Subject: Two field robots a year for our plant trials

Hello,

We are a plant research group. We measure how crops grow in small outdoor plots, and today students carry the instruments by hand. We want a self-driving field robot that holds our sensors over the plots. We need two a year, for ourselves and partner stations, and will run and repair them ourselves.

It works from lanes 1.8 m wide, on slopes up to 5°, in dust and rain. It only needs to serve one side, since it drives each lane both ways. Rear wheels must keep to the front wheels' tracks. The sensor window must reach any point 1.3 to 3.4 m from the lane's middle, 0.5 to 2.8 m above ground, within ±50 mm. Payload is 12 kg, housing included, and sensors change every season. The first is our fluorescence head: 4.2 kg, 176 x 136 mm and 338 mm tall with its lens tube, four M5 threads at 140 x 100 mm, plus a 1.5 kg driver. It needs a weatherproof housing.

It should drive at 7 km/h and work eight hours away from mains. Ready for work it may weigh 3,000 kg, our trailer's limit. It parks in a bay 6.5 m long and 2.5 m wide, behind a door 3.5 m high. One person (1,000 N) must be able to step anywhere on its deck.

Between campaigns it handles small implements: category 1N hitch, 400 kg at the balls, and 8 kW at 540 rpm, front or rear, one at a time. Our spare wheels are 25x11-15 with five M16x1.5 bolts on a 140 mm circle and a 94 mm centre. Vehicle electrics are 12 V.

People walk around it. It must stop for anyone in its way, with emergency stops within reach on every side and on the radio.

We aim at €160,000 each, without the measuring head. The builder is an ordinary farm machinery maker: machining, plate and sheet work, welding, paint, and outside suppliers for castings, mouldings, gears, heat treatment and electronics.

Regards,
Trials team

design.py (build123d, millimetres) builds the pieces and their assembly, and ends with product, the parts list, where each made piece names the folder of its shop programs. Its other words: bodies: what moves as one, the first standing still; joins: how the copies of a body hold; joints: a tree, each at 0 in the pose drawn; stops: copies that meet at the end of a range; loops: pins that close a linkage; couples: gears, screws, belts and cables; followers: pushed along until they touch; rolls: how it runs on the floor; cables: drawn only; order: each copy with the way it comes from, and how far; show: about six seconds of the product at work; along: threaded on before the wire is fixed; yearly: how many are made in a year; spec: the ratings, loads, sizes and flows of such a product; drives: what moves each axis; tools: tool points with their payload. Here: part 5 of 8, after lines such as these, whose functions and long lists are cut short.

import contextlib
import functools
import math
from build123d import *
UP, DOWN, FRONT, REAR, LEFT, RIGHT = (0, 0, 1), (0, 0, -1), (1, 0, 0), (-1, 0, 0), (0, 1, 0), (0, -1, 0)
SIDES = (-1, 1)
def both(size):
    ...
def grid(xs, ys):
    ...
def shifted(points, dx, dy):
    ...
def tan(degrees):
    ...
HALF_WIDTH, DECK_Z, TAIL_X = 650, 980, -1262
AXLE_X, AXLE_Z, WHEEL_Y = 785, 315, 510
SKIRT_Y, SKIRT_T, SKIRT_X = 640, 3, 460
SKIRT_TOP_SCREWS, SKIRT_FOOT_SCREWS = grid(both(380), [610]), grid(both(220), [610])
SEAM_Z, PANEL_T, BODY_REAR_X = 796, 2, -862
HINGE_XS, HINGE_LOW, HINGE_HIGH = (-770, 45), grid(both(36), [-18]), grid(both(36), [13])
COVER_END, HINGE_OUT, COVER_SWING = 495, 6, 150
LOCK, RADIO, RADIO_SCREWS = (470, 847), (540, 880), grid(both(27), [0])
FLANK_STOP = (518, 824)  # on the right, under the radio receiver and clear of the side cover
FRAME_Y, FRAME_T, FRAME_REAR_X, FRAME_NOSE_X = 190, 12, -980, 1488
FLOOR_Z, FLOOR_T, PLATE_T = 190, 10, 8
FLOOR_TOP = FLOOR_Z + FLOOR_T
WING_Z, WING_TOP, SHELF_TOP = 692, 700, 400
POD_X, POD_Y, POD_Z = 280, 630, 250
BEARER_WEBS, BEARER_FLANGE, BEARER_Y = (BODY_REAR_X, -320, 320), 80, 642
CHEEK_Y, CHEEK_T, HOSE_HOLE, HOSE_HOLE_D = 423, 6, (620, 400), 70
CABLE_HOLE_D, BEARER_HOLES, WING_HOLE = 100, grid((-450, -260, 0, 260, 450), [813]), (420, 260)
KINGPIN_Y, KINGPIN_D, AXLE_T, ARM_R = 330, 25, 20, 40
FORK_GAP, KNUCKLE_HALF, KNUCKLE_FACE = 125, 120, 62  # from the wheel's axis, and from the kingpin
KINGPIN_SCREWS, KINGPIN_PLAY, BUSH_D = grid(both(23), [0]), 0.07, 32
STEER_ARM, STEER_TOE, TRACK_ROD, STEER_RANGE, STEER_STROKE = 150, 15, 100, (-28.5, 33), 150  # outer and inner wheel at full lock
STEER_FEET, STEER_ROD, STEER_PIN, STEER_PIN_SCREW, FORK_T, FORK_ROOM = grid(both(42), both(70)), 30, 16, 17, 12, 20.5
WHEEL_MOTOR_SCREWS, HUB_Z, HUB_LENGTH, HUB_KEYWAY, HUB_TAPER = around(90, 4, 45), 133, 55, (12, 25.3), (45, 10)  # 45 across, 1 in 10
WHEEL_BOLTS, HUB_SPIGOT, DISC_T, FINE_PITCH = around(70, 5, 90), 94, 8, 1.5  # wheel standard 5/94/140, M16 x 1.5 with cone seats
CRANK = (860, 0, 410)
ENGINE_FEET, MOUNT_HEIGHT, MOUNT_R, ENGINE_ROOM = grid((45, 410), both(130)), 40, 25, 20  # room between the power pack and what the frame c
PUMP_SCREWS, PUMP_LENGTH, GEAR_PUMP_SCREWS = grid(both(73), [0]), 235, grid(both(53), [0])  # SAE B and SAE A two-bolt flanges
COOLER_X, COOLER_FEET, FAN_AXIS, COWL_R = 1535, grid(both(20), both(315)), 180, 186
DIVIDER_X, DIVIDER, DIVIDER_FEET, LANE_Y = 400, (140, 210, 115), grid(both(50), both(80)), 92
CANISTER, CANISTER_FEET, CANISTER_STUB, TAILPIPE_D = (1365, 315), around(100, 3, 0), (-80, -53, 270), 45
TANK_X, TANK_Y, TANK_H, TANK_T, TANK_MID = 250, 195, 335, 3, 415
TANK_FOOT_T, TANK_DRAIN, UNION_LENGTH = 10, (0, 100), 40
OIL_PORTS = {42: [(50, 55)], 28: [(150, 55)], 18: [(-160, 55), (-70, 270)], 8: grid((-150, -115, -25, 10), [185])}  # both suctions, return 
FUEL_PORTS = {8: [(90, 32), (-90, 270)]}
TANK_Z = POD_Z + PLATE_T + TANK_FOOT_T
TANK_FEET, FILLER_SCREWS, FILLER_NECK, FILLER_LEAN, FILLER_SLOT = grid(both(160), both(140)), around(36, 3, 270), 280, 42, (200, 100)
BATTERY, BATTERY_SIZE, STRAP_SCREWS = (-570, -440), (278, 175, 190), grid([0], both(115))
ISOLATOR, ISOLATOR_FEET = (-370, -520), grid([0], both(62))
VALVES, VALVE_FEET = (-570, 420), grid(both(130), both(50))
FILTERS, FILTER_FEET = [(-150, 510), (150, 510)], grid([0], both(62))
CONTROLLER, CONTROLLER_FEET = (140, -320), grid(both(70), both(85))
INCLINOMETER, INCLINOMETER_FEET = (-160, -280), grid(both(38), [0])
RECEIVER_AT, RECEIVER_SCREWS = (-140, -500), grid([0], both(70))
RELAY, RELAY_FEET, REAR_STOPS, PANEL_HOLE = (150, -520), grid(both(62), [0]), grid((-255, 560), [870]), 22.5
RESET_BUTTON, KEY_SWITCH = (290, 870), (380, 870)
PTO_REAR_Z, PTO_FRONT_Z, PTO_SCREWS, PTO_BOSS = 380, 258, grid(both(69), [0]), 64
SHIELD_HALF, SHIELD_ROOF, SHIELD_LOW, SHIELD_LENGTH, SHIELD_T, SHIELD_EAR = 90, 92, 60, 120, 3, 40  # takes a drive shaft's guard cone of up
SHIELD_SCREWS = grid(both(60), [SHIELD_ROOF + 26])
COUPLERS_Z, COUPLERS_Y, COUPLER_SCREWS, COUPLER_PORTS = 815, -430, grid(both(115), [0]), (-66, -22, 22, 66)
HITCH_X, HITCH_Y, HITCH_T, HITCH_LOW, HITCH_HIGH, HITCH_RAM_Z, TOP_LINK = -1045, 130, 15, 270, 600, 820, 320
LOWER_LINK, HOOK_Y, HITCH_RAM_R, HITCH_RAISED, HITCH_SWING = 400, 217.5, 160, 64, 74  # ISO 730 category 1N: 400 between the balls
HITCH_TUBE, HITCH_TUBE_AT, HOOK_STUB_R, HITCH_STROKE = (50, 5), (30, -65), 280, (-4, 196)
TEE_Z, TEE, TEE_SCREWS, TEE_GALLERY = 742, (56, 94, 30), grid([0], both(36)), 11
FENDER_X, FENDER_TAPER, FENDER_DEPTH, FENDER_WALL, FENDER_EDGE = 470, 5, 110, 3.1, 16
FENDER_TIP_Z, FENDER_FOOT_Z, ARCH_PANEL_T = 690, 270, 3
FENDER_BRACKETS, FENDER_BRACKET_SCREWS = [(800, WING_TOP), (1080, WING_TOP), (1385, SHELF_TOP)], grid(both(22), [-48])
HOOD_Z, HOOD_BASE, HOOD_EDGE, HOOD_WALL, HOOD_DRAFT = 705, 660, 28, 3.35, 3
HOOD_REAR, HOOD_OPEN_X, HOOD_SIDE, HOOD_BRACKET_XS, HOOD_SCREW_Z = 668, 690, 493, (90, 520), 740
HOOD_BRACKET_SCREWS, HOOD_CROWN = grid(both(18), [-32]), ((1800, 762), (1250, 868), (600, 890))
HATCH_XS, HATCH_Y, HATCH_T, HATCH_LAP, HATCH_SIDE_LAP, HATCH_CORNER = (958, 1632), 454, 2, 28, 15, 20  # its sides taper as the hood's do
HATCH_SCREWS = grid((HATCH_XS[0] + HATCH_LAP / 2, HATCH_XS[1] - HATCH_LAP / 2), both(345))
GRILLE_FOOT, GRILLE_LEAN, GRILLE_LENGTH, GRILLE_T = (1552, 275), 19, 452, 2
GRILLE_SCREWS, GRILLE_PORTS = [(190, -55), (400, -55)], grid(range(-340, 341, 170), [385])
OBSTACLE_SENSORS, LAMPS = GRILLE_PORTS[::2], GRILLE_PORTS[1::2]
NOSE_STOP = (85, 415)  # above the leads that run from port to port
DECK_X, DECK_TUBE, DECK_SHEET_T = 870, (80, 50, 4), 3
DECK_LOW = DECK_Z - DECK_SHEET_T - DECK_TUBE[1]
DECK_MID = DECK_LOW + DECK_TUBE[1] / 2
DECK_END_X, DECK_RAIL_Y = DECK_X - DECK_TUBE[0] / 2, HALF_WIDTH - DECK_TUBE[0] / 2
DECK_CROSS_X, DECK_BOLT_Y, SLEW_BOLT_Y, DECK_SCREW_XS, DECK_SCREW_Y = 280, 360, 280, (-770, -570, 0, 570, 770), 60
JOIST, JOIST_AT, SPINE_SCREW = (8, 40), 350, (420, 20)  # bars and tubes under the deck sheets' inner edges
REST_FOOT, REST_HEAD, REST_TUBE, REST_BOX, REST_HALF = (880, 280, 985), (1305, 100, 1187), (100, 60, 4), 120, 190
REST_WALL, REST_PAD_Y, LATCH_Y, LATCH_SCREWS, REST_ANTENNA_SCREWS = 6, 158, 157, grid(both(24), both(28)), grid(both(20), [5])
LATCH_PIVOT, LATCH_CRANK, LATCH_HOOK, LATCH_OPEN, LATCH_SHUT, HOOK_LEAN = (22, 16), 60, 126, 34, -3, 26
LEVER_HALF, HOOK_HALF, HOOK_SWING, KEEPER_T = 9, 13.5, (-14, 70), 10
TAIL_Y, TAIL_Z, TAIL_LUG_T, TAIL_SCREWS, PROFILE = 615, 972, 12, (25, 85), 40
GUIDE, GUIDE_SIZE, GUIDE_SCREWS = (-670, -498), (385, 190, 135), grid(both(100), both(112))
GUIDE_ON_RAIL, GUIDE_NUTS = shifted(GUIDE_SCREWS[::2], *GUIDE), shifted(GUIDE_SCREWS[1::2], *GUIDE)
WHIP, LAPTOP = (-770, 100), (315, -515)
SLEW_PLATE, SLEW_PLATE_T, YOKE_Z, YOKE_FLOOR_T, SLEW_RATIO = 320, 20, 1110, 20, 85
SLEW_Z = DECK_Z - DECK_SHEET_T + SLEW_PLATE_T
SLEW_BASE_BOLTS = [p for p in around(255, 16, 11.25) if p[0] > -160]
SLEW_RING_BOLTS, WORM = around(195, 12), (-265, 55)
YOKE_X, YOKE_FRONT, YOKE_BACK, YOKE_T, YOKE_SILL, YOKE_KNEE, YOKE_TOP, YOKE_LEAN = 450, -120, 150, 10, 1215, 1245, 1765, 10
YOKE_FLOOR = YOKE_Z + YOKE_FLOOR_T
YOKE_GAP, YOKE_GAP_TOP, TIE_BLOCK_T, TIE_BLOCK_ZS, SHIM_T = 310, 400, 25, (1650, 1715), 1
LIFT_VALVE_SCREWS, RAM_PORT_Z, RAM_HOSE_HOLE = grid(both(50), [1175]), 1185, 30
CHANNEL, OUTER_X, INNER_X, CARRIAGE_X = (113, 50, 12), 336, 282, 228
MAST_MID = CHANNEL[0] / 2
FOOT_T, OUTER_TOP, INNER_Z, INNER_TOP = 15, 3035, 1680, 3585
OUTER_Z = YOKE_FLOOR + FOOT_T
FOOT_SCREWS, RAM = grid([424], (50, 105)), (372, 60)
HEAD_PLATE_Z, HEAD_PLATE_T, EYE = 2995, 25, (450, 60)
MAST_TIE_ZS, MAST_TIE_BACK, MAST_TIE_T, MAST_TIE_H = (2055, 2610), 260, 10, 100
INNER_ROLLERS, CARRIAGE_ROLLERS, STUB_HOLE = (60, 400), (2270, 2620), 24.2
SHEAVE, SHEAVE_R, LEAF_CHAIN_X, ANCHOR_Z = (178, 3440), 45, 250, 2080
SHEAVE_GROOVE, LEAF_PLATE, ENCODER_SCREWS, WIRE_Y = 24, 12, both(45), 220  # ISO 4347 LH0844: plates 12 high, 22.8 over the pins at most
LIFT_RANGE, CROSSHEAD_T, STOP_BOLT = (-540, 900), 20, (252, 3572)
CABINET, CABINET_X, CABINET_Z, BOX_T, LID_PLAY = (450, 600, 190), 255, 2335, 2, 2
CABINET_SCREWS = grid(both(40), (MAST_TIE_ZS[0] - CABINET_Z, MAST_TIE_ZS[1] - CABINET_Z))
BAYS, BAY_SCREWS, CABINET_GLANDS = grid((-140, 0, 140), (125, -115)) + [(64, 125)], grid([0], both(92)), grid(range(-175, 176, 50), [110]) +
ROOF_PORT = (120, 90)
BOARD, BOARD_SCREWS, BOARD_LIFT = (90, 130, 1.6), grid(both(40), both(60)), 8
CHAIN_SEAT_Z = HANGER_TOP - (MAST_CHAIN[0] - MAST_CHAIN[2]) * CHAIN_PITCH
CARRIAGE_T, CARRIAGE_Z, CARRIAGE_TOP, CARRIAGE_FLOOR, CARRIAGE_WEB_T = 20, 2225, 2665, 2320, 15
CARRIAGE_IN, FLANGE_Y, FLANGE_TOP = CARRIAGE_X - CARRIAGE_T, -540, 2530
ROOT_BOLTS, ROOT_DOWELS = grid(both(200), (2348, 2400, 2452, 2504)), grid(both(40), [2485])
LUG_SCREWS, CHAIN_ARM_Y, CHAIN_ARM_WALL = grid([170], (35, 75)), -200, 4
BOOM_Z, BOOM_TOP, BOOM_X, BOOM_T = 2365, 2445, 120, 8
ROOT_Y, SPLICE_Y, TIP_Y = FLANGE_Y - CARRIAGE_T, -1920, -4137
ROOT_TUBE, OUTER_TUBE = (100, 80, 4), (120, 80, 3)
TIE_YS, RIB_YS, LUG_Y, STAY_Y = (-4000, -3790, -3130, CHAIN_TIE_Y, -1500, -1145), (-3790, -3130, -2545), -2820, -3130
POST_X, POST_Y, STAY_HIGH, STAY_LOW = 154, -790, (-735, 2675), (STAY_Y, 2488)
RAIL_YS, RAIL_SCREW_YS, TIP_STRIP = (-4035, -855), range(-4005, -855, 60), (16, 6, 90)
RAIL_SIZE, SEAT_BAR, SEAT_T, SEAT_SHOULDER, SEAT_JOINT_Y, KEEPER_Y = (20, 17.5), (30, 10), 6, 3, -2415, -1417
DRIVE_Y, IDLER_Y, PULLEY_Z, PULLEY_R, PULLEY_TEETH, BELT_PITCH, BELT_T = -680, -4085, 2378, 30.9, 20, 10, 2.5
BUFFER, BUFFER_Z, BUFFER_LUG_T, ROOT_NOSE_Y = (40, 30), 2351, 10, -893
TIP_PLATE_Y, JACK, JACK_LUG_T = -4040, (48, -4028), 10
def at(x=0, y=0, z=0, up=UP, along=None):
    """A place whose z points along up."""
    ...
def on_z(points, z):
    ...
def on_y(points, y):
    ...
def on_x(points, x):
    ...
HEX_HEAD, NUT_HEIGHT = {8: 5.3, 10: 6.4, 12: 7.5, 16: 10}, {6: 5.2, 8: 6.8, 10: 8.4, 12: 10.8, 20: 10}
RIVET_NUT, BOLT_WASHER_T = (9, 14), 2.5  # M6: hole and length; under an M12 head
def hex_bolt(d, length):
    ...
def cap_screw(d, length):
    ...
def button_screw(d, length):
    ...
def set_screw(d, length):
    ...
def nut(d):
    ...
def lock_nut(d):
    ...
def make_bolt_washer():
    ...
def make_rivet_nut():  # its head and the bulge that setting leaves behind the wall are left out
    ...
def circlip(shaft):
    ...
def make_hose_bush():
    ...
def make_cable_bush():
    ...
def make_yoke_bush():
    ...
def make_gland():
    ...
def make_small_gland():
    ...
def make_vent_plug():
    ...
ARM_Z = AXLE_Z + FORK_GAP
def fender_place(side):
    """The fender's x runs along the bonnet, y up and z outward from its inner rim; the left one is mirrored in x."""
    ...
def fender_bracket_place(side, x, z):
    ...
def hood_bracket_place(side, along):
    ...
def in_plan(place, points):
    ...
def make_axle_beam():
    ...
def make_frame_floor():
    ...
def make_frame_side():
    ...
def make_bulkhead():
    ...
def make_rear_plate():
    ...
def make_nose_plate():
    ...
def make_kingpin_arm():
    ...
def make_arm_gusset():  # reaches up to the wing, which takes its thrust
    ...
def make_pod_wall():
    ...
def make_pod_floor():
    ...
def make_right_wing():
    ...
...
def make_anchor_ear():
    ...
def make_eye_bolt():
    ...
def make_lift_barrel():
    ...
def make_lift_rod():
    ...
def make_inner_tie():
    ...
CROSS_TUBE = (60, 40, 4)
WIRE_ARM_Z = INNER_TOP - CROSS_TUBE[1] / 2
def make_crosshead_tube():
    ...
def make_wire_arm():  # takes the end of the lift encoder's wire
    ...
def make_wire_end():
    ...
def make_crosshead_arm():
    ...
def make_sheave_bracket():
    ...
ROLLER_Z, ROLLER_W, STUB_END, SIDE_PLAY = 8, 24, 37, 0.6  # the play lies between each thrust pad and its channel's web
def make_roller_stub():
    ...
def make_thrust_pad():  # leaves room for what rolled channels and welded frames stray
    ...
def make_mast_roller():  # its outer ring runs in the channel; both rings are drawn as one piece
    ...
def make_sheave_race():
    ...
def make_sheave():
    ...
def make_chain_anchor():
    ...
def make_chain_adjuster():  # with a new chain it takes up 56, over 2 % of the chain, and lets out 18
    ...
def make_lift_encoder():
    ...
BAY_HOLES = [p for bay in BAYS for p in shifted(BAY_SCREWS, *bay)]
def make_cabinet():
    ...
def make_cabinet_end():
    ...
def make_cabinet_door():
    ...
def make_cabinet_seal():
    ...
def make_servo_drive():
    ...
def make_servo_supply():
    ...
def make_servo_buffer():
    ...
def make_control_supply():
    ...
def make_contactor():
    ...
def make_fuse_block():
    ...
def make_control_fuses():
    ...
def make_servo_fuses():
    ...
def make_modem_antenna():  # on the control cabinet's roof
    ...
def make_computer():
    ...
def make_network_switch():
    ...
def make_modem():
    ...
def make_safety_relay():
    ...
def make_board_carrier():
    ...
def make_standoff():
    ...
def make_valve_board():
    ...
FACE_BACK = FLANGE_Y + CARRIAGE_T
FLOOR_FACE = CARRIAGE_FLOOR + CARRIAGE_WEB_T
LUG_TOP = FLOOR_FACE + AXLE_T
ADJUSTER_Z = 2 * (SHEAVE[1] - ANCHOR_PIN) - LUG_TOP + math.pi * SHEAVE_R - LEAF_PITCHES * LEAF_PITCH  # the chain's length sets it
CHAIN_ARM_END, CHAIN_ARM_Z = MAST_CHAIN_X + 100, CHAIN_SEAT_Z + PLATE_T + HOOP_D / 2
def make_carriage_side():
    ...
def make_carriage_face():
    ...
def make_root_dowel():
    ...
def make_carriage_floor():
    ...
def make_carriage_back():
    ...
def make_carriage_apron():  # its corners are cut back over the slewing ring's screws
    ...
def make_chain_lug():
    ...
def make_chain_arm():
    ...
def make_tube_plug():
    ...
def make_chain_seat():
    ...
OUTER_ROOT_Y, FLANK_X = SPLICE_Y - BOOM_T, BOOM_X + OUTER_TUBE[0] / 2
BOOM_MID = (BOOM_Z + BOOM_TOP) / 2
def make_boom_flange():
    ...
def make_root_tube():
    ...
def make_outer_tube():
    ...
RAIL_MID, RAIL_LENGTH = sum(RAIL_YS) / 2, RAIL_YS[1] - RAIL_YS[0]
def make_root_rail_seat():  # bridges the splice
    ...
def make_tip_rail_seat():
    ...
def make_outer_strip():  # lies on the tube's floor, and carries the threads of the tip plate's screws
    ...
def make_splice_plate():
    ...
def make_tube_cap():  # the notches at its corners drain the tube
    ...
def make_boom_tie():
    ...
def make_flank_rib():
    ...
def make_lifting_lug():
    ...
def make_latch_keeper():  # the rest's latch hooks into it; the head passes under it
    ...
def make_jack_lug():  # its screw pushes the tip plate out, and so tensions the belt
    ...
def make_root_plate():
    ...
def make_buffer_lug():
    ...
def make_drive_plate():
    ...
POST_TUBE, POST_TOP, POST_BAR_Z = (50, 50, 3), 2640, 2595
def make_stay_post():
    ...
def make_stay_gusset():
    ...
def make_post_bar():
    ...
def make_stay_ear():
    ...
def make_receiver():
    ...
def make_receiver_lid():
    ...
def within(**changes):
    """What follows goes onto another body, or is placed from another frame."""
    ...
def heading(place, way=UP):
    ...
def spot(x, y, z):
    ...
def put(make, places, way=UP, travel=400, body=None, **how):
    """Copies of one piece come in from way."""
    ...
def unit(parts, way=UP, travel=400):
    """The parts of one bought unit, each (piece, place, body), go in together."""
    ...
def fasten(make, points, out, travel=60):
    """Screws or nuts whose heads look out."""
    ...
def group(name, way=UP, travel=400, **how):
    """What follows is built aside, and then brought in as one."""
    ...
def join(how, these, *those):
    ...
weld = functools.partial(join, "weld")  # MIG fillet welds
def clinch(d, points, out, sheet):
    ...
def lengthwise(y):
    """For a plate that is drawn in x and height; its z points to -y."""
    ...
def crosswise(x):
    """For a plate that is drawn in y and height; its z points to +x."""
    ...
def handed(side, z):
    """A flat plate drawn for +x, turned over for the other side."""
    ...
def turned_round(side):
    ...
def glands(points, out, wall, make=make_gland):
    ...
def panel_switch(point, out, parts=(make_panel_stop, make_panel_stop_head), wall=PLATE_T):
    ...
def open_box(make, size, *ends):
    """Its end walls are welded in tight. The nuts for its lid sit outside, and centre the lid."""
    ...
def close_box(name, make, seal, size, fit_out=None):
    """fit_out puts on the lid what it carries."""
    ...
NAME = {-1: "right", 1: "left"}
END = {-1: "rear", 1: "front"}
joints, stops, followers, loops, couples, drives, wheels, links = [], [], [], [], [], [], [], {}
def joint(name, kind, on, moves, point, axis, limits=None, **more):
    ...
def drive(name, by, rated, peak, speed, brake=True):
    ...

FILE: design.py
def build_frame():
    beams = put(make_axle_beam, [at(x, 0, FLOOR_Z - AXLE_T) for x in both(AXLE_X)])
    floor = weld(put(make_frame_floor, at(z=FLOOR_Z)), beams)
    bulkheads = weld(put(make_bulkhead, [crosswise(x - FRAME_T / 2) for x in both(POD_X - PLATE_T / 2)]), floor)
    sides = {s: weld(put(make_frame_side, lengthwise(s * (FRAME_Y - FRAME_T / 2) + FRAME_T / 2), (0, s, 0)), floor, bulkheads, beams) for s in SIDES}
    rear = weld(put(make_rear_plate, crosswise(FRAME_REAR_X - AXLE_T), REAR), *sides.values(), floor)
    weld(put(make_nose_plate, crosswise(FRAME_NOSE_X), FRONT), *sides.values(), floor)
    lug_ys, top_ys = (both((grip - HITCH_T) / 2) for grip in (HITCH_GRIP, TOP_GRIP))
    weld(put(make_hitch_lug, [at(HITCH_X, y + dy, z, up=RIGHT) for y, z in grid(both(HITCH_Y), (HITCH_LOW, HITCH_RAM_Z)) for dy in lug_ys], REAR), rear)
    weld(put(make_top_link_lug, [at(HITCH_X, y, z, up=RIGHT) for y, z in grid(top_ys, (HITCH_HIGH, HITCH_HIGH + TOP_LINK))], REAR), rear)
    wings = []
    for s, make_wing in zip(SIDES, (make_right_wing, make_left_wing)):
        out, gussets = (0, s, 0), []
        for x in both(AXLE_X):
            arm = weld(put(make_kingpin_arm, at(x, s * KINGPIN_Y, ARM_Z) * turned_round(s), out), sides[s])
            gussets += weld(put(make_arm_gusset, at(x, s * FRAME_Y, ARM_Z + AXLE_T, up=(s, 0, 0), along=out), out), arm, sides[s])
        pod = weld(put(make_pod_floor, at(z=POD_Z) * turned_round(s), out), sides[s])
        walls = weld(put(make_pod_wall, [turned_round(s) * crosswise(x) for x in both(POD_X - PLATE_T / 2)], out), sides[s], pod)
        wings += weld(put(make_wing, at(z=WING_Z)), sides[s], walls, gussets)
        shelf = weld(put(make_nose_shelf, at(z=SHELF_TOP - PLATE_T / 2, up=(0, 0, s)), out), sides[s])
        weld(put(make_nose_cheek, lengthwise(s * (CHEEK_Y - CHEEK_T / 2))), shelf)
    weld(put(make_battery_stop, [at(BATTERY[0] + x, BATTERY[1], WING_TOP) for x in both(BATTERY_SIZE[0] / 2 + 10.2)]), wings[:1])
    bearers = put(make_rear_bearer, at(BODY_REAR_X, 0, WING_TOP))
    bearers = bearers + put(make_mast_bearer, [at(x, 0, WING_TOP) * turned_round(-s) for s, x in zip(SIDES, BEARER_WEBS[1:])])
    weld(bearers, wings)
    for s, plate in zip(SIDES, wings):
        weld(put(make_body_side, lengthwise(s * (BEARER_Y + CHEEK_T / 2)), (0, s, 0)), bearers, [plate])
    for s, plate, mast_bearer, x in zip(SIDES, wings, bearers[1:], BEARER_WEBS[1:]):
        join("press", fasten(make_hose_bush, on_y(grid(both(HOSE_HOLE[0]), HOSE_HOLE[1:]), s * FRAME_Y), (0, s, 0), 30), sides[s])
        join("press", fasten(make_cable_bush, [(WING_HOLE[0], s * WING_HOLE[1], WING_TOP)], UP, 30), [plate])
        join("press", fasten(make_cable_bush, on_x(BEARER_HOLES, x), (s, 0, 0), 30), [mast_bearer])


def build_axle(end):
    """The rear axle is the front one turned round."""
    axle = END[end]
    with within(frame=turned_round(end) * Pos(AXLE_X, 0, AXLE_Z)):
        seat = at(-STEER_ARM, 0, FLOOR_TOP - AXLE_Z)
        ram = unit([(make_steering_barrel, seat), (make_steering_rod, seat, f"{axle} steering rod")], LEFT, 600)
        fasten(hex_bolt(10, 25), on_z(shifted(STEER_FEET, -STEER_ARM, 0), FLOOR_Z - AXLE_Z), DOWN)
        joint(f"{axle} cylinder", "slide", "chassis", f"{axle} steering rod", (-STEER_ARM, 0, FLOOR_TOP + RAM_Z - AXLE_Z), LEFT, both(STEER_STROKE / 2))
        for s in SIDES:
            corner = f"{axle} {NAME[s * end]}"
            knuckle, link = f"{corner} knuckle", f"{corner} track rod"
            with within(frame=Pos(0, s * KINGPIN_Y) * turned_round(s)):
                build_knuckle(corner, s)
            joint(f"{axle} steering" if s > 0 else f"{axle} steering mate", "hinge", "chassis", knuckle, (0, s * KINGPIN_Y, 0), UP, STEER_RANGE if s > 0 else None)
            eyes = [(-STEER_ARM, s * y, -LUG_Z) for y in (ROD_EYE_Y, ROD_EYE_Y + TRACK_ROD)]
            put(make_track_rod, at(*eyes[0]) * turned_round(s), REAR, 60, link)
            for eye, body in zip(eyes, (f"{axle} steering rod", knuckle)):
                with within(body=body, frame=Pos(*eye) * Pos(0, 0, FORK_ROOM + FORK_T)):
                    put(make_steering_pin, at(), UP, 50)
                    fasten(cap_screw(6, 16), [(STEER_PIN_SCREW, 0, 5)], UP, 30)
            joint(link, "hinge", f"{axle} steering rod", link, eyes[0], UP)
            loops.append({"between": [link, knuckle], "at": spot(*eyes[1]), "axis": UP})
        drive(f"{axle} steering", ram, 1200, 3000, 20, False)


def build_knuckle(corner, s):
    with within(body=f"{corner} knuckle"), group(f"{corner} knuckle", LEFT, 500):
        plate = put(make_knuckle_plate, at(0, KNUCKLE_IN, 0, up=LEFT, along=REAR))
        lugs = put(make_steering_arm, at(z=AXLE_T / 2 - KNUCKLE_HALF) * handed(s, 0), RIGHT) + put(make_knuckle_lug, at(z=KNUCKLE_HALF - AXLE_T / 2), RIGHT)
        weld(lugs + put(make_steering_cheek, handed(s, FORK_ROOM + FORK_T / 2 - LUG_Z), RIGHT), plate)
        for way, lug in zip(SIDES, lugs):
            join("press", put(make_kingpin_bush, at(z=way * KNUCKLE_HALF, up=(0, 0, way)), (0, 0, way), 40), [lug])
            put(make_kingpin_seal, at(z=way * (KNUCKLE_HALF + FORK_GAP) / 2), (0, 0, way), 20)
    for way in SIDES:
        put(make_kingpin, at(z=way * (FORK_GAP + AXLE_T), up=(0, 0, way)), (0, 0, way), 60)
        fasten(cap_screw(8, 25), on_z(KINGPIN_SCREWS, way * (FORK_GAP + AXLE_T + 8)), (0, 0, way), 40)
        fasten(make_grease_nipple, [(0, 0, way * (FORK_GAP + AXLE_T + 8))], (0, 0, way), 20)
    with within(frame=at(0, KNUCKLE_FACE, 0, up=LEFT, along=REAR)):
        motor = unit([(make_wheel_motor, at(), f"{corner} knuckle"), (make_wheel_shaft, at(), f"{corner} wheel")])
        with within(body=f"{corner} knuckle"):
            fasten(cap_screw(12, 35), on_z(WHEEL_MOTOR_SCREWS, 18), UP, 150)
        with within(body=f"{corner} wheel"):
            put(make_wheel_hub, at(z=HUB_Z), UP, 150)
            fasten(make_hub_nut, [(0, 0, HUB_Z + HUB_END)], UP)
    drive(f"{corner} wheel", motor, 750, 1100, 405)


def build_engine_bay():
    for name, place, out in (("rear", (FRAME_REAR_X - AXLE_T, 0, PTO_REAR_Z), REAR), ("front", (FRAME_NOSE_X + FRAME_T, 0, PTO_FRONT_Z), FRONT)):
        with within(frame=at(*place, up=out)):
            motor = unit([(make_take_off_motor, at()), (make_take_off_shaft, at(), f"{name} take-off")])
            fasten(hex_bolt(10, 25), on_z(PTO_SCREWS, 14), UP)
            put(make_take_off_cap, at(), UP, 90)
            joint(f"{name} take-off", "hinge", "chassis", f"{name} take-off", (0, 0, 0), UP)
            drive(f"{name} take-off", motor, 190, 225, 3240, False)
    put(make_flow_divider, at(DIVIDER_X, 0, FLOOR_TOP), UP, 800)
    fasten(hex_bolt(8, 25), on_z(shifted(DIVIDER_FEET, DIVIDER_X, 0), FLOOR_Z), DOWN)
    for s, make in zip(SIDES, (make_air_filter, make_silencer)):
        with within(frame=Pos(CANISTER[0], s * CANISTER[1], SHELF_TOP)):
            put(make, at())
            fasten(cap_screw(8, 16), on_z(CANISTER_FEET, 5), UP)
    with group("power pack", UP, 900), within(frame=Pos(*CRANK)):
        put(make_engine, at())
        put(make_engine_mount, [at(*p, FOOT_Z - MOUNT_HEIGHT) for p in ENGINE_FEET], DOWN)
        for x, y in ENGINE_FEET:
            put(hex_bolt(10, 25), at(x, y, FOOT_Z + 12), path=[[0, 0, 30], [0, 2 * y, 0]])
        with within(frame=at(up=REAR, along=RIGHT)):
            put(make_drive_pump, at())
            fasten(hex_bolt(12, 35), on_z(PUMP_SCREWS, 16), UP, 36)
            put(make_working_pump, at(z=PUMP_LENGTH))
            fasten(cap_screw(10, 30), on_z(GEAR_PUMP_SCREWS, PUMP_LENGTH + 14), UP)
    fasten(lock_nut(10), on_z(shifted(ENGINE_FEET, CRANK[0], 0), FLOOR_Z), DOWN)
    put(make_cooler, at(COOLER_X, 0, SHELF_TOP), FRONT, 300)
    fasten(hex_bolt(8, 16), on_z(shifted(COOLER_FEET, COOLER_X, 0), SHELF_TOP + 6), UP)
    unit([(make, at(*RECEIVER_AT, WING_TOP)) for make in (make_receiver, make_receiver_lid)])
    fasten(cap_screw(6, 16), on_z(shifted(RECEIVER_SCREWS, *RECEIVER_AT), WING_Z), DOWN)
    unions = {42: make_suction_union, 28: make_charge_union, 18: make_return_union, 8: make_small_union}
    for s, name, make_trough, ports in ((-1, "fuel tank", make_fuel_trough, FUEL_PORTS), (1, "oil tank", make_tank_trough, OIL_PORTS)):
        with within(frame=turned_round(s) * Pos(0, TANK_MID, TANK_Z)):
            with group(name, LEFT, 600):
                trough = put(make_trough, at())
                for size, places in ports.items():
                    weld(fasten(unions[size], on_y(places, -TANK_Y), RIGHT, 20), trough)
                weld(put(make_drain_boss, at(*TANK_DRAIN, -DRAIN_BOSS_T), DOWN, 20), trough)
                with group(f"{NAME[s]} tank top", UP, 500):
                    clinch(5, on_z(FILLER_SCREWS, TANK_H - 6 - TANK_T), DOWN, weld(put(make_tank_top, at()), trough))
                weld(put(make_tank_foot, [at(x, 0, -TANK_FOOT_T) for x, _ in TANK_FEET[::2]], DOWN), trough)
            fasten(hex_bolt(8, 16), on_z(TANK_FEET, POD_Z - TANK_Z), DOWN)
            fasten(make_drain_plug, on_z([TANK_DRAIN], -DRAIN_BOSS_T), DOWN)
            put(make_filler, at(z=TANK_H - 6))
            fasten(cap_screw(5, 10), on_z(FILLER_SCREWS, TANK_H - 3), UP)
    put(make_battery, at(*BATTERY, WING_TOP))
    with group("battery clamp"):
        strap = put(make_battery_strap, at(*BATTERY, WING_TOP))
        join("glue", put(make_battery_pad, at(*BATTERY, WING_TOP + STRAP_ROOM[1]), DOWN, 40), strap)
    fasten(cap_screw(8, 12), on_z(shifted(STRAP_SCREWS, *BATTERY), WING_TOP + STRAP_BAR[1]), UP)
    for make, place, screw, feet, foot in ((make_valve_block, VALVES, cap_screw(8, 20), VALVE_FEET, 12), *[(make_oil_filter, p, cap_screw(8, 16), FILTER_FEET, 8) for p in FILTERS], (make_isolator, ISOLATOR, cap_screw(6, 12), ISOLATOR_FEET, 5), (make_vehicle_controller, CONTROLLER, cap_screw(6, 12), CONTROLLER_FEET, 5), (make_inclinometer, INCLINOMETER, cap_screw(6, 12), INCLINOMETER_FEET, 5), (make_stop_relay, RELAY, cap_screw(6, 12), RELAY_FEET, 5)):
        put(make, at(*place, WING_TOP))
        fasten(screw, on_z(shifted(feet, *place), WING_TOP + foot), UP)
    with within(frame=at(BODY_REAR_X, COUPLERS_Y, COUPLERS_Z, up=REAR, along=RIGHT)):
        put(make_coupler_block, at())
        fasten(cap_screw(8, 30), on_z(COUPLER_SCREWS, 20), UP)
    for point in on_x(REAR_STOPS, BODY_REAR_X):
        panel_switch(point, REAR)
    panel_switch((BODY_REAR_X, *RESET_BUTTON), REAR, (make_reset_switch, make_reset_button))
    panel_switch((BODY_REAR_X, *KEY_SWITCH), REAR, (make_key_switch, make_key_barrel))


def hitch_pins(pin, clip, points, grip=HITCH_GRIP):
    """Each goes in from the nearer flank, and takes a circlip."""
    for point in points:
        with within(frame=at(*point, up=RIGHT if point[1] < 0 else LEFT)):
            put(pin, at(z=grip / 2), UP, grip + 14)
            put(clip, at(z=-grip / 2 - 0.35, up=DOWN), DOWN, 20)

def build_hitch():
    put(make_tee_block, at(FRAME_REAR_X, 0, TEE_Z, up=FRONT), UP, 300)
    fasten(cap_screw(6, 45), on_x(shifted(TEE_SCREWS, 0, TEE_Z), FRAME_REAR_X + TEE[2]), FRONT, 50)
    put(make_top_link, at(HITCH_X, 0, HITCH_HIGH, up=RIGHT, along=UP), REAR)
    hitch_pins(make_top_pin, circlip(17), [(HITCH_X, 0, z) for z in (HITCH_HIGH, HITCH_HIGH + TOP_LINK)], TOP_GRIP)
    joint("hitch", "hinge", "chassis", "hitch", (HITCH_X, 0, HITCH_LOW), LEFT, (-HITCH_SWING, 0))
    eyes = [tuple((link_place(y) * Pos(HITCH_RAM_R, 0)).position) for y in both(HITCH_Y)]
    for s, eye in zip(SIDES, eyes):
        barrel, rod, place = f"{NAME[s]} hitch barrel", f"{NAME[s]} hitch rod", hitch_ram_place(s * HITCH_Y)
        ram = unit([(make_hitch_barrel, place, barrel), (make_hitch_rod, place, rod)], REAR)
        hitch_pins(make_lower_pin, circlip(22), [tuple(place.position)])
        joint(barrel, "hinge", "chassis", barrel, place.position, LEFT)
        joint(rod, "slide", barrel, rod, place.position, heading(place, FRONT), HITCH_STROKE)
        loops.append({"between": [rod, "hitch"], "at": spot(*eye), "axis": LEFT})
    with within(body="hitch"):
        with group("hitch frame", REAR):
            tube = put(make_hitch_tube, link_place(0) * Pos(*HITCH_TUBE_AT))
            for s in SIDES:
                out = (0, s, 0)
                link = weld(put(make_lower_link, link_place(s * HITCH_Y), out), tube)
                stub = weld(put(make_hook_stub, link_place(s * (HITCH_Y + HOOK_Y) / 2) * Pos(HOOK_STUB_R, 0), out), link)
                weld(put(make_hitch_hook, link_place(s * HOOK_Y) * Pos(LOWER_LINK, 0), out), stub)
        hitch_pins(make_lower_pin, circlip(22), eyes)
    hitch_pins(make_lower_pin, circlip(22), [(HITCH_X, y, HITCH_LOW) for y in both(HITCH_Y)])
    drive("hitch", ram, 2400, 2800, 25)  # both rams together give this, and their load-holding valves are the brake


def fit_shields():
    for s, x, z in ((-1, FRAME_REAR_X - AXLE_T, PTO_REAR_Z), (1, FRAME_NOSE_X + FRAME_T, PTO_FRONT_Z)):
        with within(frame=at(x, 0, z, up=(s, 0, 0), along=(0, s, 0))):
            put(make_take_off_shield, at())
            fasten(cap_screw(8, 16), on_z(SHIELD_SCREWS, SHIELD_T), UP, 150)


def fit_side_cover(s):
    """It folds down on two hinges, once its lock is turned."""
    out, face, cover, lock = (0, s, 0), s * HALF_WIDTH, f"{NAME[s]} cover", f"{NAME[s]} lock"
    on_flank = lambda x, z: at(x, face, z, up=out, along=(-s, 0, 0))
    with within(body=cover), group(f"{NAME[s]} side cover", out):
        clinch(5, on_y(COVER_NUTS, face - s * PANEL_T), (0, -s, 0), put(make_side_cover, lengthwise(face - s * PANEL_T / 2), out))
        with within(frame=on_flank(*LOCK)):
            barrel = unit([(make_panel_lock, at()), (make_lock_spindle, at(), lock)], UP, 40)
            fasten(nut(20), [(0, 0, -PANEL_T)], DOWN, 30)
    for x in HINGE_XS:
        unit([(make_flap_hinge, on_flank(x, SEAM_Z)), (make_flap_leaf, on_flank(x, SEAM_Z), cover)], out)
    fasten(button_screw(5, 12), on_y(hinge_holes(HINGE_LOW), face + 5 * s), out)
    with within(body=cover):
        fasten(button_screw(5, 8), on_y(COVER_NUTS, face + 3 * s), out)
    with within(body=lock, frame=on_flank(*LOCK)):
        cam = put(make_lock_cam, at(), DOWN, 30)
        fasten(button_screw(5, 8), [(0, 0, -LOCK_DEPTH - 3.2)], DOWN, 30)
    joint(cover, "hinge", "chassis", cover, (0, face + s * HINGE_OUT, SEAM_Z), (-s, 0, 0), (0, COVER_SWING), after={lock: 90}, holds_by=[*cam, f"Body side-{SIDES.index(s) + 1}"])
    joint(lock, "hinge", cover, lock, (LOCK[0], face, LOCK[1]), RIGHT, (0, 90), holds_by=barrel)


def build_bodywork():
    for s in SIDES:
        with within(frame=turned_round(s)):
            put(make_skirt, at(), LEFT)
            fasten(button_screw(6, 10), on_z(SKIRT_FOOT_SCREWS, POD_Z - SKIRT_T) + on_z(SKIRT_TOP_SCREWS, WING_Z - SKIRT_T), DOWN, 30)
        out, face = (0, s, 0), s * HALF_WIDTH
        put(make_side_band, lengthwise(face - s * PANEL_T / 2), out)
        fit_side_cover(s)
        for along in HOOD_BRACKET_XS:
            with within(frame=hood_bracket_place(s, along)):
                with group(f"{NAME[s]} hood bracket {along}"):
                    bracket = put(make_hood_bracket, at())
                    with within(frame=HOOD_SCREW):
                        clinch(6, [(0, 0, -3)], DOWN, bracket)
                fasten(button_screw(6, 10), on_z(HOOD_BRACKET_SCREWS, 3), UP)
    put(make_side_filler, lengthwise(HALF_WIDTH - PANEL_T / 2), LEFT)
    fasten(button_screw(5, 8), on_y(shifted(RADIO_SCREWS, *RADIO), HALF_WIDTH), LEFT)
    panel_switch((RADIO[0], HALF_WIDTH, RADIO[1]), LEFT)
    put(make_right_filler, lengthwise(PANEL_T / 2 - HALF_WIDTH), RIGHT)
    panel_switch((FLANK_STOP[0], -HALF_WIDTH, FLANK_STOP[1]), RIGHT)
    with within(frame=at(GRILLE_FOOT[0], 0, GRILLE_FOOT[1], up=(1, 0, -tan(GRILLE_LEAN)), along=LEFT)):
        with group("grille", (0, math.sin(math.radians(GRILLE_LEAN)), math.cos(math.radians(GRILLE_LEAN)))):
            put(make_grille, at())
            fasten(make_lamp, on_z(LAMPS, 0), UP)
            fasten(make_obstacle_sensor, on_z(OBSTACLE_SENSORS, 0), UP)
            fasten(nut(20), on_z(GRILLE_PORTS, -GRILLE_T), DOWN)
            panel_switch((*NOSE_STOP, 0), UP, wall=GRILLE_T)
        for s in SIDES:
            fasten(button_screw(6, 8), on_x(GRILLE_SCREWS, s * (CHEEK_Y + GRILLE_T)), (s, 0, 0))


def fit_bonnet():
    with group("hood", FRONT, 1200):
        hood = put(make_hood, at())
        for x, y in HATCH_SCREWS:
            with within(frame=on_hood(x, y, -HOOD_WALL)):
                join("glue", put(make_nut_plate, at(along=LEFT), DOWN, 20), hood)
    put(make_hood_hatch, at(), path=[[0, 0, 8], [900, 0, 0]])
    for x, y in HATCH_SCREWS:
        with within(frame=on_hood(x, y, HATCH_T)):
            fasten(button_screw(6, 12), [(0, 0, 0)], UP)
    for s, make_fender in zip(SIDES, (make_right_fender, make_left_fender)):
        for along in HOOD_BRACKET_XS:
            with within(frame=hood_bracket_place(s, along) * HOOD_SCREW):
                fasten(make_wide_washer, [(0, 0, HOOD_WALL)], UP)
                fasten(button_screw(6, 12), [(0, 0, HOOD_WALL + WASHER_T)], UP)
        with group(f"{NAME[s]} fender", heading(fender_place(s))), within(frame=fender_place(s)):
            fender = put(make_fender, at())
            panel = join("glue", put(make_arch_panel, at(z=FENDER_DEPTH - FENDER_WALL - ARCH_PANEL_T / 2) * handed(-s, 0), DOWN), fender)  # polyurethane
            for x, z in FENDER_BRACKETS:
                with group(f"{NAME[s]} fender bracket {x}", DOWN), within(frame=fender_place(s).inverse() * fender_bracket_place(s, x, z)):
                    clinch(6, on_z(FENDER_BRACKET_SCREWS, 3), UP, join("glue", put(make_fender_bracket, at()), panel))
        for x, z in FENDER_BRACKETS:
            fasten(cap_screw(6, 16), on_z(in_plan(fender_bracket_place(s, x, z), FENDER_BRACKET_SCREWS), z - PLATE_T), DOWN, 30)


def fit_wheels():
    for end, s in grid(SIDES, SIDES):
        name, out = f"{END[end]} {NAME[s]} wheel", (0, s, 0)
        centre = (end * AXLE_X, s * WHEEL_Y, AXLE_Z)
        with within(body=name):
            hub = at(*centre, up=out, along=(-s, 0, 0))
            _, tyre = unit([(make_rim, hub), (make_tyre, at(*centre, up=RIGHT))], out, 500)
            with within(frame=hub):
                fasten(make_wheel_bolt, on_z(WHEEL_BOLTS, DISC_Z + DISC_T), UP, 100)
        joint(name, "hinge", f"{END[end]} {NAME[s]} knuckle", name, centre, LEFT)
        wheels.append([name, tyre])


def build_deck():
    head_x, head_z, top = REST_HEAD[0] + REST_BOX / 2, REST_HEAD[2], DECK_Z - DECK_SHEET_T
    with group("deck frame"):
        crosses = put(make_deck_cross_tube, [at(x, 0, DECK_MID, up=RIGHT) for x in both(DECK_CROSS_X)])
        rails = [name for s in SIDES for name in weld(put(make_deck_rail, turned_round(s) * at(0, DECK_RAIL_Y, DECK_MID, up=FRONT), (0, s, 0)), crosses)]
        ends = {s: weld(put(make_deck_end, turned_round(s) * at(DECK_END_X, 0, DECK_MID, up=RIGHT), (s, 0, 0)), rails) for s in SIDES}
        for s, tube in zip(SIDES, crosses):
            weld(put(make_deck_sleeve, [at(s * DECK_END_X, y, DECK_LOW) for y in both(DECK_BOLT_Y)]), ends[s])
            weld(put(make_deck_sleeve, [at(s * DECK_CROSS_X, y, DECK_LOW) for y in both(DECK_BOLT_Y) + both(SLEW_BOLT_Y)]), [tube])
        spines = {}
        for s, tube in zip(SIDES, crosses):
            spines[s] = weld(put(make_deck_spine, turned_round(s) * at(SPINE_X, 0, DECK_MID, up=FRONT)), [tube], ends[s])
            for side, rail in zip(SIDES, rails):
                weld(put(make_end_joist, at(s * JOIST_AT, side * DECK_TUBE[0] / 2, top, up=(0, side, 0), along=(-side, 0, 0))), spines[s], [rail])
        weld(put(make_side_joist, [at(-CROSS_TUBE_IN, y, top, up=FRONT) for y in both(JOIST_AT)]), crosses)
        weld(put(make_slew_plate, at(z=SLEW_Z - SLEW_PLATE_T)), crosses)
        weld(put(make_tail_lug, [at(-DECK_X, y, TAIL_Z - PROFILE / 2 - TAIL_LUG_T) for y in both(TAIL_Y)], REAR), ends[-1])
        foot = weld(put(make_rest_foot, crosswise(DECK_X), FRONT), ends[1])
        arms = weld(put(make_rest_arm, [rest_arm_place(s) for s in SIDES], FRONT), foot)
        head = weld(put(make_rest_head, at(head_x, 0, head_z, up=RIGHT), FRONT), arms)
        for s in SIDES:
            weld(put(make_rest_cap, at(head_x, s * REST_HALF, head_z, up=(0, s, 0)), (0, s, 0)), head)
        for s, rail in zip(SIDES, rails):
            join("crimp", fasten(make_rivet_nut, on_z(grid(DECK_SCREW_XS, [s * DECK_RAIL_Y]), top), UP, 20), [rail])
            join("crimp", fasten(make_rivet_nut, on_z(grid([s * DECK_END_X], both(DECK_SCREW_Y)), top), UP, 20), ends[s])
            join("crimp", fasten(make_rivet_nut, on_z(grid([s * SPINE_SCREW[0]], both(SPINE_SCREW[1])), top), UP, 20), spines[s])
    slew_bolts = grid(both(DECK_CROSS_X), both(SLEW_BOLT_Y))
    fasten(make_bolt_washer, on_z(DECK_BOLTS, top), UP)
    fasten(hex_bolt(12, 80), on_z(DECK_BOLTS, top + BOLT_WASHER_T), UP, 120)
    fasten(hex_bolt(12, 100), on_z(slew_bolts, SLEW_Z), UP, 120)
    for x, y in DECK_BOLTS + slew_bolts:  # down through the open frame, and into the bearer from its open side
        put(lock_nut(12), at(x, y, DECK_LOW - PLATE_T, up=DOWN), path=[[0, 0, -25], [math.copysign(60, -x), 0, 0], [0, math.copysign(100, y), 0], [0, 0, 300]])
    put(make_tail_rail, [at(-DECK_X - 8, y, TAIL_Z, up=REAR, along=RIGHT) for y in both(TAIL_Y)])
    fasten(cap_screw(8, 50), on_z(grid([-DECK_X - x for x in TAIL_SCREWS], both(TAIL_Y)), TAIL_Z + PROFILE / 2), UP, 80)
    put(make_rest_pad, [at(head_x, y, head_z + REST_BOX / 2) for y in both(REST_PAD_Y)])
    face = head_x + REST_BOX / 2
    for s in SIDES:
        lever, hook = f"{NAME[s]} latch lever", f"{NAME[s]} latch hook"
        with within(frame=at(face, s * LATCH_Y, head_z, up=FRONT, along=UP)):
            parts = unit([(make_latch, at()), (make_latch_hook, HOOK_PLACE, hook), *[(make, LEVER_PLACE, lever) for make in (make_latch_lever, make_latch_grip, make_latch_catch)]])
            fasten(cap_screw(6, 12), [(v, u, 4) for u, v in LATCH_SCREWS], UP, 250)
            joint(lever, "hinge", "chassis", lever, LEVER_PLACE.position, RIGHT, (0, LATCH_OPEN - LATCH_SHUT), holds_by=[parts[0], parts[2]])
            joint(hook, "hinge", lever, hook, HOOK_PLACE.position, RIGHT, HOOK_SWING, after={lever: LATCH_OPEN - LATCH_SHUT}, holds_by=parts[1:3])
    with within(frame=at(face, 0, head_z + REST_ANTENNA_SCREWS[0][1] - 28) * Rot(0, 0, 90)):
        put(make_antenna_bracket, at(), RIGHT)
        fasten(cap_screw(6, 10), [(x, -3, 28) for x, _ in REST_ANTENNA_SCREWS], RIGHT)
        put(make_antenna, at(0, -ANTENNA_OUT, 3))
        fasten(make_antenna_screw, [(0, -ANTENNA_OUT, 0)], DOWN)


def cover_deck():
    low = DECK_Z - DECK_SHEET_T
    for s, make, nuts in ((-1, make_right_deck_sheet, GUIDE_NUTS), (1, make_left_deck_sheet, [WHIP])):
        with group(f"{NAME[s]} deck sheet", path=[[0, 0, 18], [0, s * 700, 0]]):
            clinch(6, on_z(nuts, low), DOWN, put(make, at(z=low)))
    for place in [p for p in DECK_SCREWS if p not in GUIDE_ON_RAIL]:
        fasten(button_screw(6, 20), on_z([place], DECK_Z), UP)
    put(make_hose_guide, at(*GUIDE, DECK_Z))
    fasten(button_screw(6, 20), on_z(GUIDE_ON_RAIL, DECK_Z + 2), UP)
    fasten(button_screw(6, 10), on_z(GUIDE_NUTS, DECK_Z + 2), UP)
    fasten(make_whip_antenna, on_z([WHIP], DECK_Z), UP)
    put(make_radio_receiver, at(RADIO[0], -HALF_WIDTH, RADIO[1], up=RIGHT), RIGHT)
    fasten(button_screw(5, 10), on_y(shifted(RADIO_SCREWS, *RADIO), -HALF_WIDTH - 3), RIGHT)


def build_slew():
    axis = at(WORM[0], 0, SLEW_Z + WORM[1], up=LEFT)
    _, ring, worm = unit([(make_slew_housing, at(z=SLEW_Z)), (make_slew_ring, at(z=SLEW_Z), "mast"), (make_slew_worm, axis, "slew worm")])
    fasten(cap_screw(12, 35), on_z(SLEW_BASE_BOLTS, SLEW_Z + 18), UP, 120)
    motor = unit([(make_slew_motor, axis * Pos(0, 0, WORM_END)), (make_slew_motor_shaft, axis * Pos(0, 0, WORM_END), "slew worm")], LEFT, 100)
    fasten(cap_screw(8, 30), on_y(shifted(SLEW_MOTOR_SCREWS, 0, SLEW_Z), WORM_END + 14), LEFT, 40)
    with within(body="mast"):
        with group("yoke"):
            floor = put(make_yoke_floor, at(z=YOKE_Z))
            walls = weld(put(make_yoke_front, at()) + put(make_yoke_back, lengthwise(YOKE_BACK)), floor)
            join("press", fasten(make_yoke_bush, on_y(grid(both(RAM[0]), [RAM_PORT_Z]), YOKE_BACK), LEFT, 30), walls[1:])
            for s in SIDES:
                weld(put(make_yoke_cheek, crosswise(s * (YOKE_X + YOKE_T / 2)), (s, 0, 0)), floor, walls)
        fasten(cap_screw(12, 40), on_z(SLEW_RING_BOLTS, YOKE_FLOOR), UP, 100)
        put(make_lift_valve, at(0, YOKE_BACK, LIFT_VALVE_SCREWS[0][1], up=LEFT), LEFT)
        fasten(cap_screw(8, 55), on_y(LIFT_VALVE_SCREWS, YOKE_BACK + 45), LEFT)
    joint("slew", "hinge", "chassis", "mast", (0, 0, YOKE_Z), UP, (0, 90))
    joint("slew worm", "hinge", "chassis", "slew worm", axis.position, LEFT)
    couples.append({"follows": "slew worm", "drive": "slew", "ratio": SLEW_RATIO, "between": [worm, ring], "unit": True})
    drive("slew", motor, 2000, 3000, 5)


def upright_place(s, x, z):
    return at(s * x, MAST_MID, z) * Rot(0, 0, 90 * s)


def stubs(places, plate):
    """Welds roller stubs in, and gives them back for what goes on them."""
    return [(place, weld(put(make_roller_stub, place, heading(place), 60), plate)) for place in places]


def rollers(seats):
    for place, stub in seats:
        with within(frame=place):
            put(make_mast_roller, at(z=ROLLER_Z), UP, 60)
            put(circlip(35), at(z=ROLLER_Z + ROLLER_W + 0.05), UP, 20)
            join("press", put(make_thrust_pad, at(z=STUB_END), UP, 30), stub)


def anchor_nuts(places, z):
    for k in range(2):  # nut and jam nut
        fasten(nut(12), on_z(places, z - k * NUT_HEIGHT[12]), DOWN, 50)


def build_outer_mast():
    with group("outer mast", UP, 800):
        uprights = []
        for s in SIDES:
            foot = put(make_mast_foot, handed(s, YOKE_FLOOR + FOOT_T / 2))
            upright = weld(put(make_outer_upright, upright_place(s, OUTER_X, OUTER_Z)), foot)
            weld(put(make_tie_block, at(0, TIE_BLOCK_T / 2, 0, up=(0, -s, 0), along=(s, 0, 0)), (s, 0, 0)), upright)
            uprights += upright
        ties = weld(put(make_mast_tie, [at(z=z) for z in MAST_TIE_ZS], LEFT), uprights)
        weld(put(make_anchor_ear, [at(x, SHEAVE[0] + SHEAVE_R, ANCHOR_Z) for x in both(LEAF_CHAIN_X)], UP, 200), ties[:1])
        weld(put(make_mast_collar, at(z=HEAD_PLATE_Z)), uprights)
    fasten(cap_screw(12, 35), on_z([(s * x, y) for s in SIDES for x, y in FOOT_SCREWS], OUTER_Z), UP, 700)
    for s in SIDES:
        put(make_mast_shim, crosswise(s * (YOKE_X - SHIM_T / 2)), UP, 160)
        fasten(hex_bolt(12, 30), on_x(grid([TIE_BLOCK_T / 2], TIE_BLOCK_ZS), s * (YOKE_X + YOKE_T)), (s, 0, 0))
    ears = grid(both(LEAF_CHAIN_X), [SHEAVE[0] + SHEAVE_R])
    for s, ear in zip(SIDES, ears):  # each chain is set between nuts, until both carry alike
        with group(f"{NAME[s]} chain adjuster", UP, 80):
            put(make_chain_adjuster, at(*ear, ADJUSTER_Z))
            put(nut(12), at(*ear, ANCHOR_Z + AXLE_T), DOWN, 80)
    anchor_nuts(ears, ANCHOR_Z)
    fasten(make_eye_bolt, on_z(grid(both(EYE[0]), [EYE[1]]), HEAD_PLATE_Z + HEAD_PLATE_T), UP)
    put(make_lift_encoder, at(0, MAST_TIE_BACK - MAST_TIE_T, MAST_TIE_ZS[1], up=RIGHT), RIGHT)
    fasten(cap_screw(6, 12), on_y(grid(ENCODER_SCREWS, MAST_TIE_ZS[1:]), MAST_TIE_BACK - MAST_TIE_T - 5), RIGHT)
    rams = [unit([(make_lift_barrel, at(x, RAM[1], OUTER_Z)), (make_lift_rod, at(x, RAM[1], INNER_TOP), "inner mast")], UP, 2000) for x in both(RAM[0])]
    fasten(set_screw(10, 40), on_y(grid(both(RAM[0]), [HEAD_PLATE_Z + HEAD_PLATE_T / 2]), RAM[1] - 72), RIGHT)
    joint("lift", "slide", "mast", "inner mast", (0, MAST_MID, INNER_Z), UP, LIFT_RANGE)
    drive("lift", rams[0], 16000, 25000, 75)  # both rams together give this, and the leak-free valve is their brake


def build_carriage():
    floor = put(make_carriage_floor, at(z=CARRIAGE_FLOOR))
    webs = weld(put(make_carriage_back, lengthwise(0)) + put(make_carriage_apron, lengthwise(0), DOWN), floor)
    sides = {s: weld(put(make_carriage_side, crosswise(s * (CARRIAGE_X - CARRIAGE_T / 2)), (s, 0, 0)), floor, webs) for s in SIDES}
    face = weld(put(make_carriage_face, lengthwise(FACE_BACK), RIGHT), floor, *sides.values())
    arm = weld(put(make_chain_arm, at(CARRIAGE_X, CHAIN_ARM_Y, CHAIN_ARM_Z, up=FRONT), FRONT), sides[1])
    weld(put(make_chain_seat, at(z=CHAIN_SEAT_Z), DOWN), arm)
    join("press", fasten(make_tube_plug, [(CHAIN_ARM_END, CHAIN_ARM_Y, CHAIN_ARM_Z)], FRONT), arm)
    rollers([seat for s in SIDES for seat in stubs([at(s * CARRIAGE_X, MAST_MID, z, up=(s, 0, 0)) for z in CARRIAGE_ROLLERS], sides[s])])
    join("press", put(make_root_dowel, [at(x, FLANGE_Y + 16, z, up=RIGHT) for x, z in ROOT_DOWELS], RIGHT, 40), face)


def build_inner_mast():
    with group("inner mast", UP, 1500):
        uprights = {s: put(make_inner_upright, upright_place(s, INNER_X, INNER_Z)) for s in SIDES}
        weld(put(make_inner_tie, lengthwise(CHANNEL[0] + FOOT_T), LEFT), *uprights.values())
        tube = weld(put(make_crosshead_tube, at(0, CHANNEL[0] + CROSS_TUBE[0] / 2, WIRE_ARM_Z, up=FRONT), LEFT), *uprights.values())
        weld(put(make_wire_arm, at(z=WIRE_ARM_Z), LEFT), tube)
        fasten(make_wire_end, [(0, WIRE_Y, WIRE_ARM_Z - PLATE_T / 2)], DOWN)
        seats, sheave_seats = [], []
        for s in SIDES:
            weld(put(make_crosshead_arm, handed(s, INNER_TOP + CROSSHEAD_T / 2)), uprights[s])
            bracket = weld(put(make_sheave_bracket, crosswise(s * (INNER_X - CHANNEL[2] / 2)), LEFT), uprights[s])
            seats += stubs([at(s * INNER_X, MAST_MID, INNER_Z + z, up=(s, 0, 0)) for z in INNER_ROLLERS], uprights[s])
            sheave_seats += stubs([at(s * (INNER_X - CHANNEL[2]), *SHEAVE, up=(-s, 0, 0))], bracket)
        rollers(seats)
        for s, (place, _) in zip(SIDES, sheave_seats):
            name = f"{NAME[s]} sheave"
            with within(frame=place):
                unit([(make_sheave_race, at(z=ROLLER_Z)), (make_sheave, at(z=ROLLER_Z), name)], UP, 60)
                put(circlip(35), at(z=ROLLER_Z + ROLLER_W + 0.05), UP, 20)
            joint(name, "hinge", "inner mast", name, (s * LEAF_CHAIN_X, *SHEAVE), FRONT)
        fasten(hex_bolt(12, 25), [(x, 0, STOP_BOLT[1]) for x in both(STOP_BOLT[0])], RIGHT)
        with within(body="carriage"), group("carriage", DOWN, 1200):
            build_carriage()
    fasten(hex_bolt(12, 40), on_z(grid(both(RAM[0]), [RAM[1]]), INNER_TOP + CROSSHEAD_T), UP)
    with within(body="carriage"):
        for s in SIDES:
            put(make_chain_lug, handed(s, FLOOR_FACE + AXLE_T / 2), UP, 60)
            fasten(cap_screw(12, 35), on_z([(s * x, y) for x, y in LUG_SCREWS], FLOOR_FACE + AXLE_T), UP)
        lugs = grid(both(LEAF_CHAIN_X), [SHEAVE[0] - SHEAVE_R])
        put(make_chain_anchor, [at(*p, LUG_TOP) for p in lugs], UP, 60)
        anchor_nuts(lugs, FLOOR_FACE)
    joint("carriage", "slide", "inner mast", "carriage", (0, MAST_MID, CARRIAGE_FLOOR), UP, LIFT_RANGE)
    couples.append({"follows": "carriage", "drive": "lift", "ratio": 1, "cable": True})  # by the two leaf chains


CONTROL_GEAR = (make_computer, make_board_carrier, make_network_switch, make_safety_relay, make_modem, make_control_supply, make_control_fuses)
POWER_GEAR = (make_servo_drive, make_servo_supply, make_servo_drive, make_fuse_block, make_contactor, make_servo_buffer, make_servo_fuses)


def cabinet_place(side):
    return at(side * CABINET_X, MAST_TIE_BACK, CABINET_Z, up=LEFT, along=REAR)

def build_cabinets():
    for s, contents in zip(SIDES, (CONTROL_GEAR, POWER_GEAR)):
        with within(frame=cabinet_place(s)):
            with group(f"{END[s]} cabinet"):
                clinch(5, on_z(BAY_HOLES, 0), DOWN, open_box(make_cabinet, CABINET, make_cabinet_end, make_cabinet_end))
            fasten(cap_screw(8, 12), on_z(CABINET_SCREWS, BOX_T), UP, 250)
            for make, numbers in ({make_gland: (0, 1, 2, 3, 4, 5, 6, 8), make_small_gland: (7, 9)} if s < 0 else {make_gland: range(8), make_vent_plug: (8, 9)}).items():
                glands(on_y([CABINET_GLANDS[k] for k in numbers], -CABINET[1] / 2), RIGHT, BOX_T, make)
            glands(on_y([ROOF_PORT], CABINET[1] / 2), LEFT, BOX_T, make_modem_antenna if s < 0 else make_vent_plug)
            for make, bay in zip(contents, BAYS):
                with within(frame=Pos(*bay, BOX_T)):
                    if make is make_board_carrier:
                        with group("valve driver", UP, 250):
                            carrier = put(make, at())
                            join("press", put(make_standoff, [at(*p) for p in BOARD_SCREWS], DOWN, 20), carrier)
                            put(make_valve_board, at(z=BOARD_LIFT))
                            fasten(cap_screw(3, 6), on_z(BOARD_SCREWS, BOARD_LIFT + BOARD[2]), UP)
                    else:
                        put(make, at(), UP, 250)
                    fasten(button_screw(5, 8), on_z(BAY_SCREWS, 2), UP, 250)
            close_box(f"{END[s]} cabinet door", make_cabinet_door, make_cabinet_seal, CABINET)


def weld_boom():
    """Gives back the outer tubes and their caps."""
    along = lambda s, start: at(s * BOOM_X, start, BOOM_MID, up=RIGHT)
    flange = put(make_boom_flange, lengthwise(FLANGE_Y))
    roots = weld(put(make_root_tube, [along(s, ROOT_Y) for s in SIDES], RIGHT), flange)
    splice = weld(put(make_splice_plate, lengthwise(SPLICE_Y), RIGHT), roots)
    tubes = weld(put(make_outer_tube, [along(s, OUTER_ROOT_Y) for s in SIDES], RIGHT), splice)
    ties = {y: weld(put(make_boom_tie, at(0, y, BOOM_TOP)), tubes if y < SPLICE_Y else roots) for y in TIE_YS}
    plate = weld(put(make_root_plate, at(z=BOOM_Z - BOOM_T), DOWN), roots, flange)
    weld(put(make_buffer_lug, at(0, ROOT_NOSE_Y, BUFFER_Z, up=RIGHT), DOWN), plate)
    weld(put(make_drive_plate, at(0, DRIVE_Y, BOOM_TOP)), roots)
    posts, caps = [], []
    for s, root, tube in zip(SIDES, roots, tubes):
        flank = lambda y: at(0, y, 0, up=(0, -s, 0), along=(s, 0, 0))
        weld(put(make_outer_strip, along(s, OUTER_ROOT_Y) * Pos(0, OUTER_TUBE[2] + (TIP_STRIP[1] - OUTER_TUBE[1]) / 2), RIGHT, 150), [tube])
        caps += weld(put(make_tube_cap, along(s, TIP_Y), RIGHT), [tube])
        seat = at(s * BOOM_X, RAIL_MID, BOOM_Z, up=DOWN, along=LEFT)
        weld(put(make_tip_rail_seat, seat, DOWN), weld(put(make_root_rail_seat, seat, DOWN), [root, tube]), [tube])
        weld(put(make_flank_rib, [flank(y) for y in RIB_YS], (s, 0, 0)) + put(make_lifting_lug, flank(LUG_Y), (s, 0, 0)), [tube])
        weld(put(make_latch_keeper, at(s * LATCH_Y, KEEPER_Y, BOOM_Z, up=FRONT), DOWN), [root])
        post = weld(put(make_stay_post, at(s * (POST_X - POST_TUBE[0] / 2), POST_Y, BOOM_TOP)), [root])
        weld(put(make_stay_gusset, crosswise(s * (POST_X + BOOM_T / 2))), [root], post)
        weld(put(make_stay_ear, crosswise(s * (POST_X + BOOM_T / 2))), ties[STAY_Y], [tube])
        posts += post
    weld(put(make_jack_lug, at(0, JACK[1] + JACK_LUG_T / 2, 0, up=LEFT, along=REAR), DOWN), tubes[:1])
    weld(put(make_post_bar, at(0, POST_Y, POST_BAR_Z, up=FRONT)), posts)
    return tubes, caps
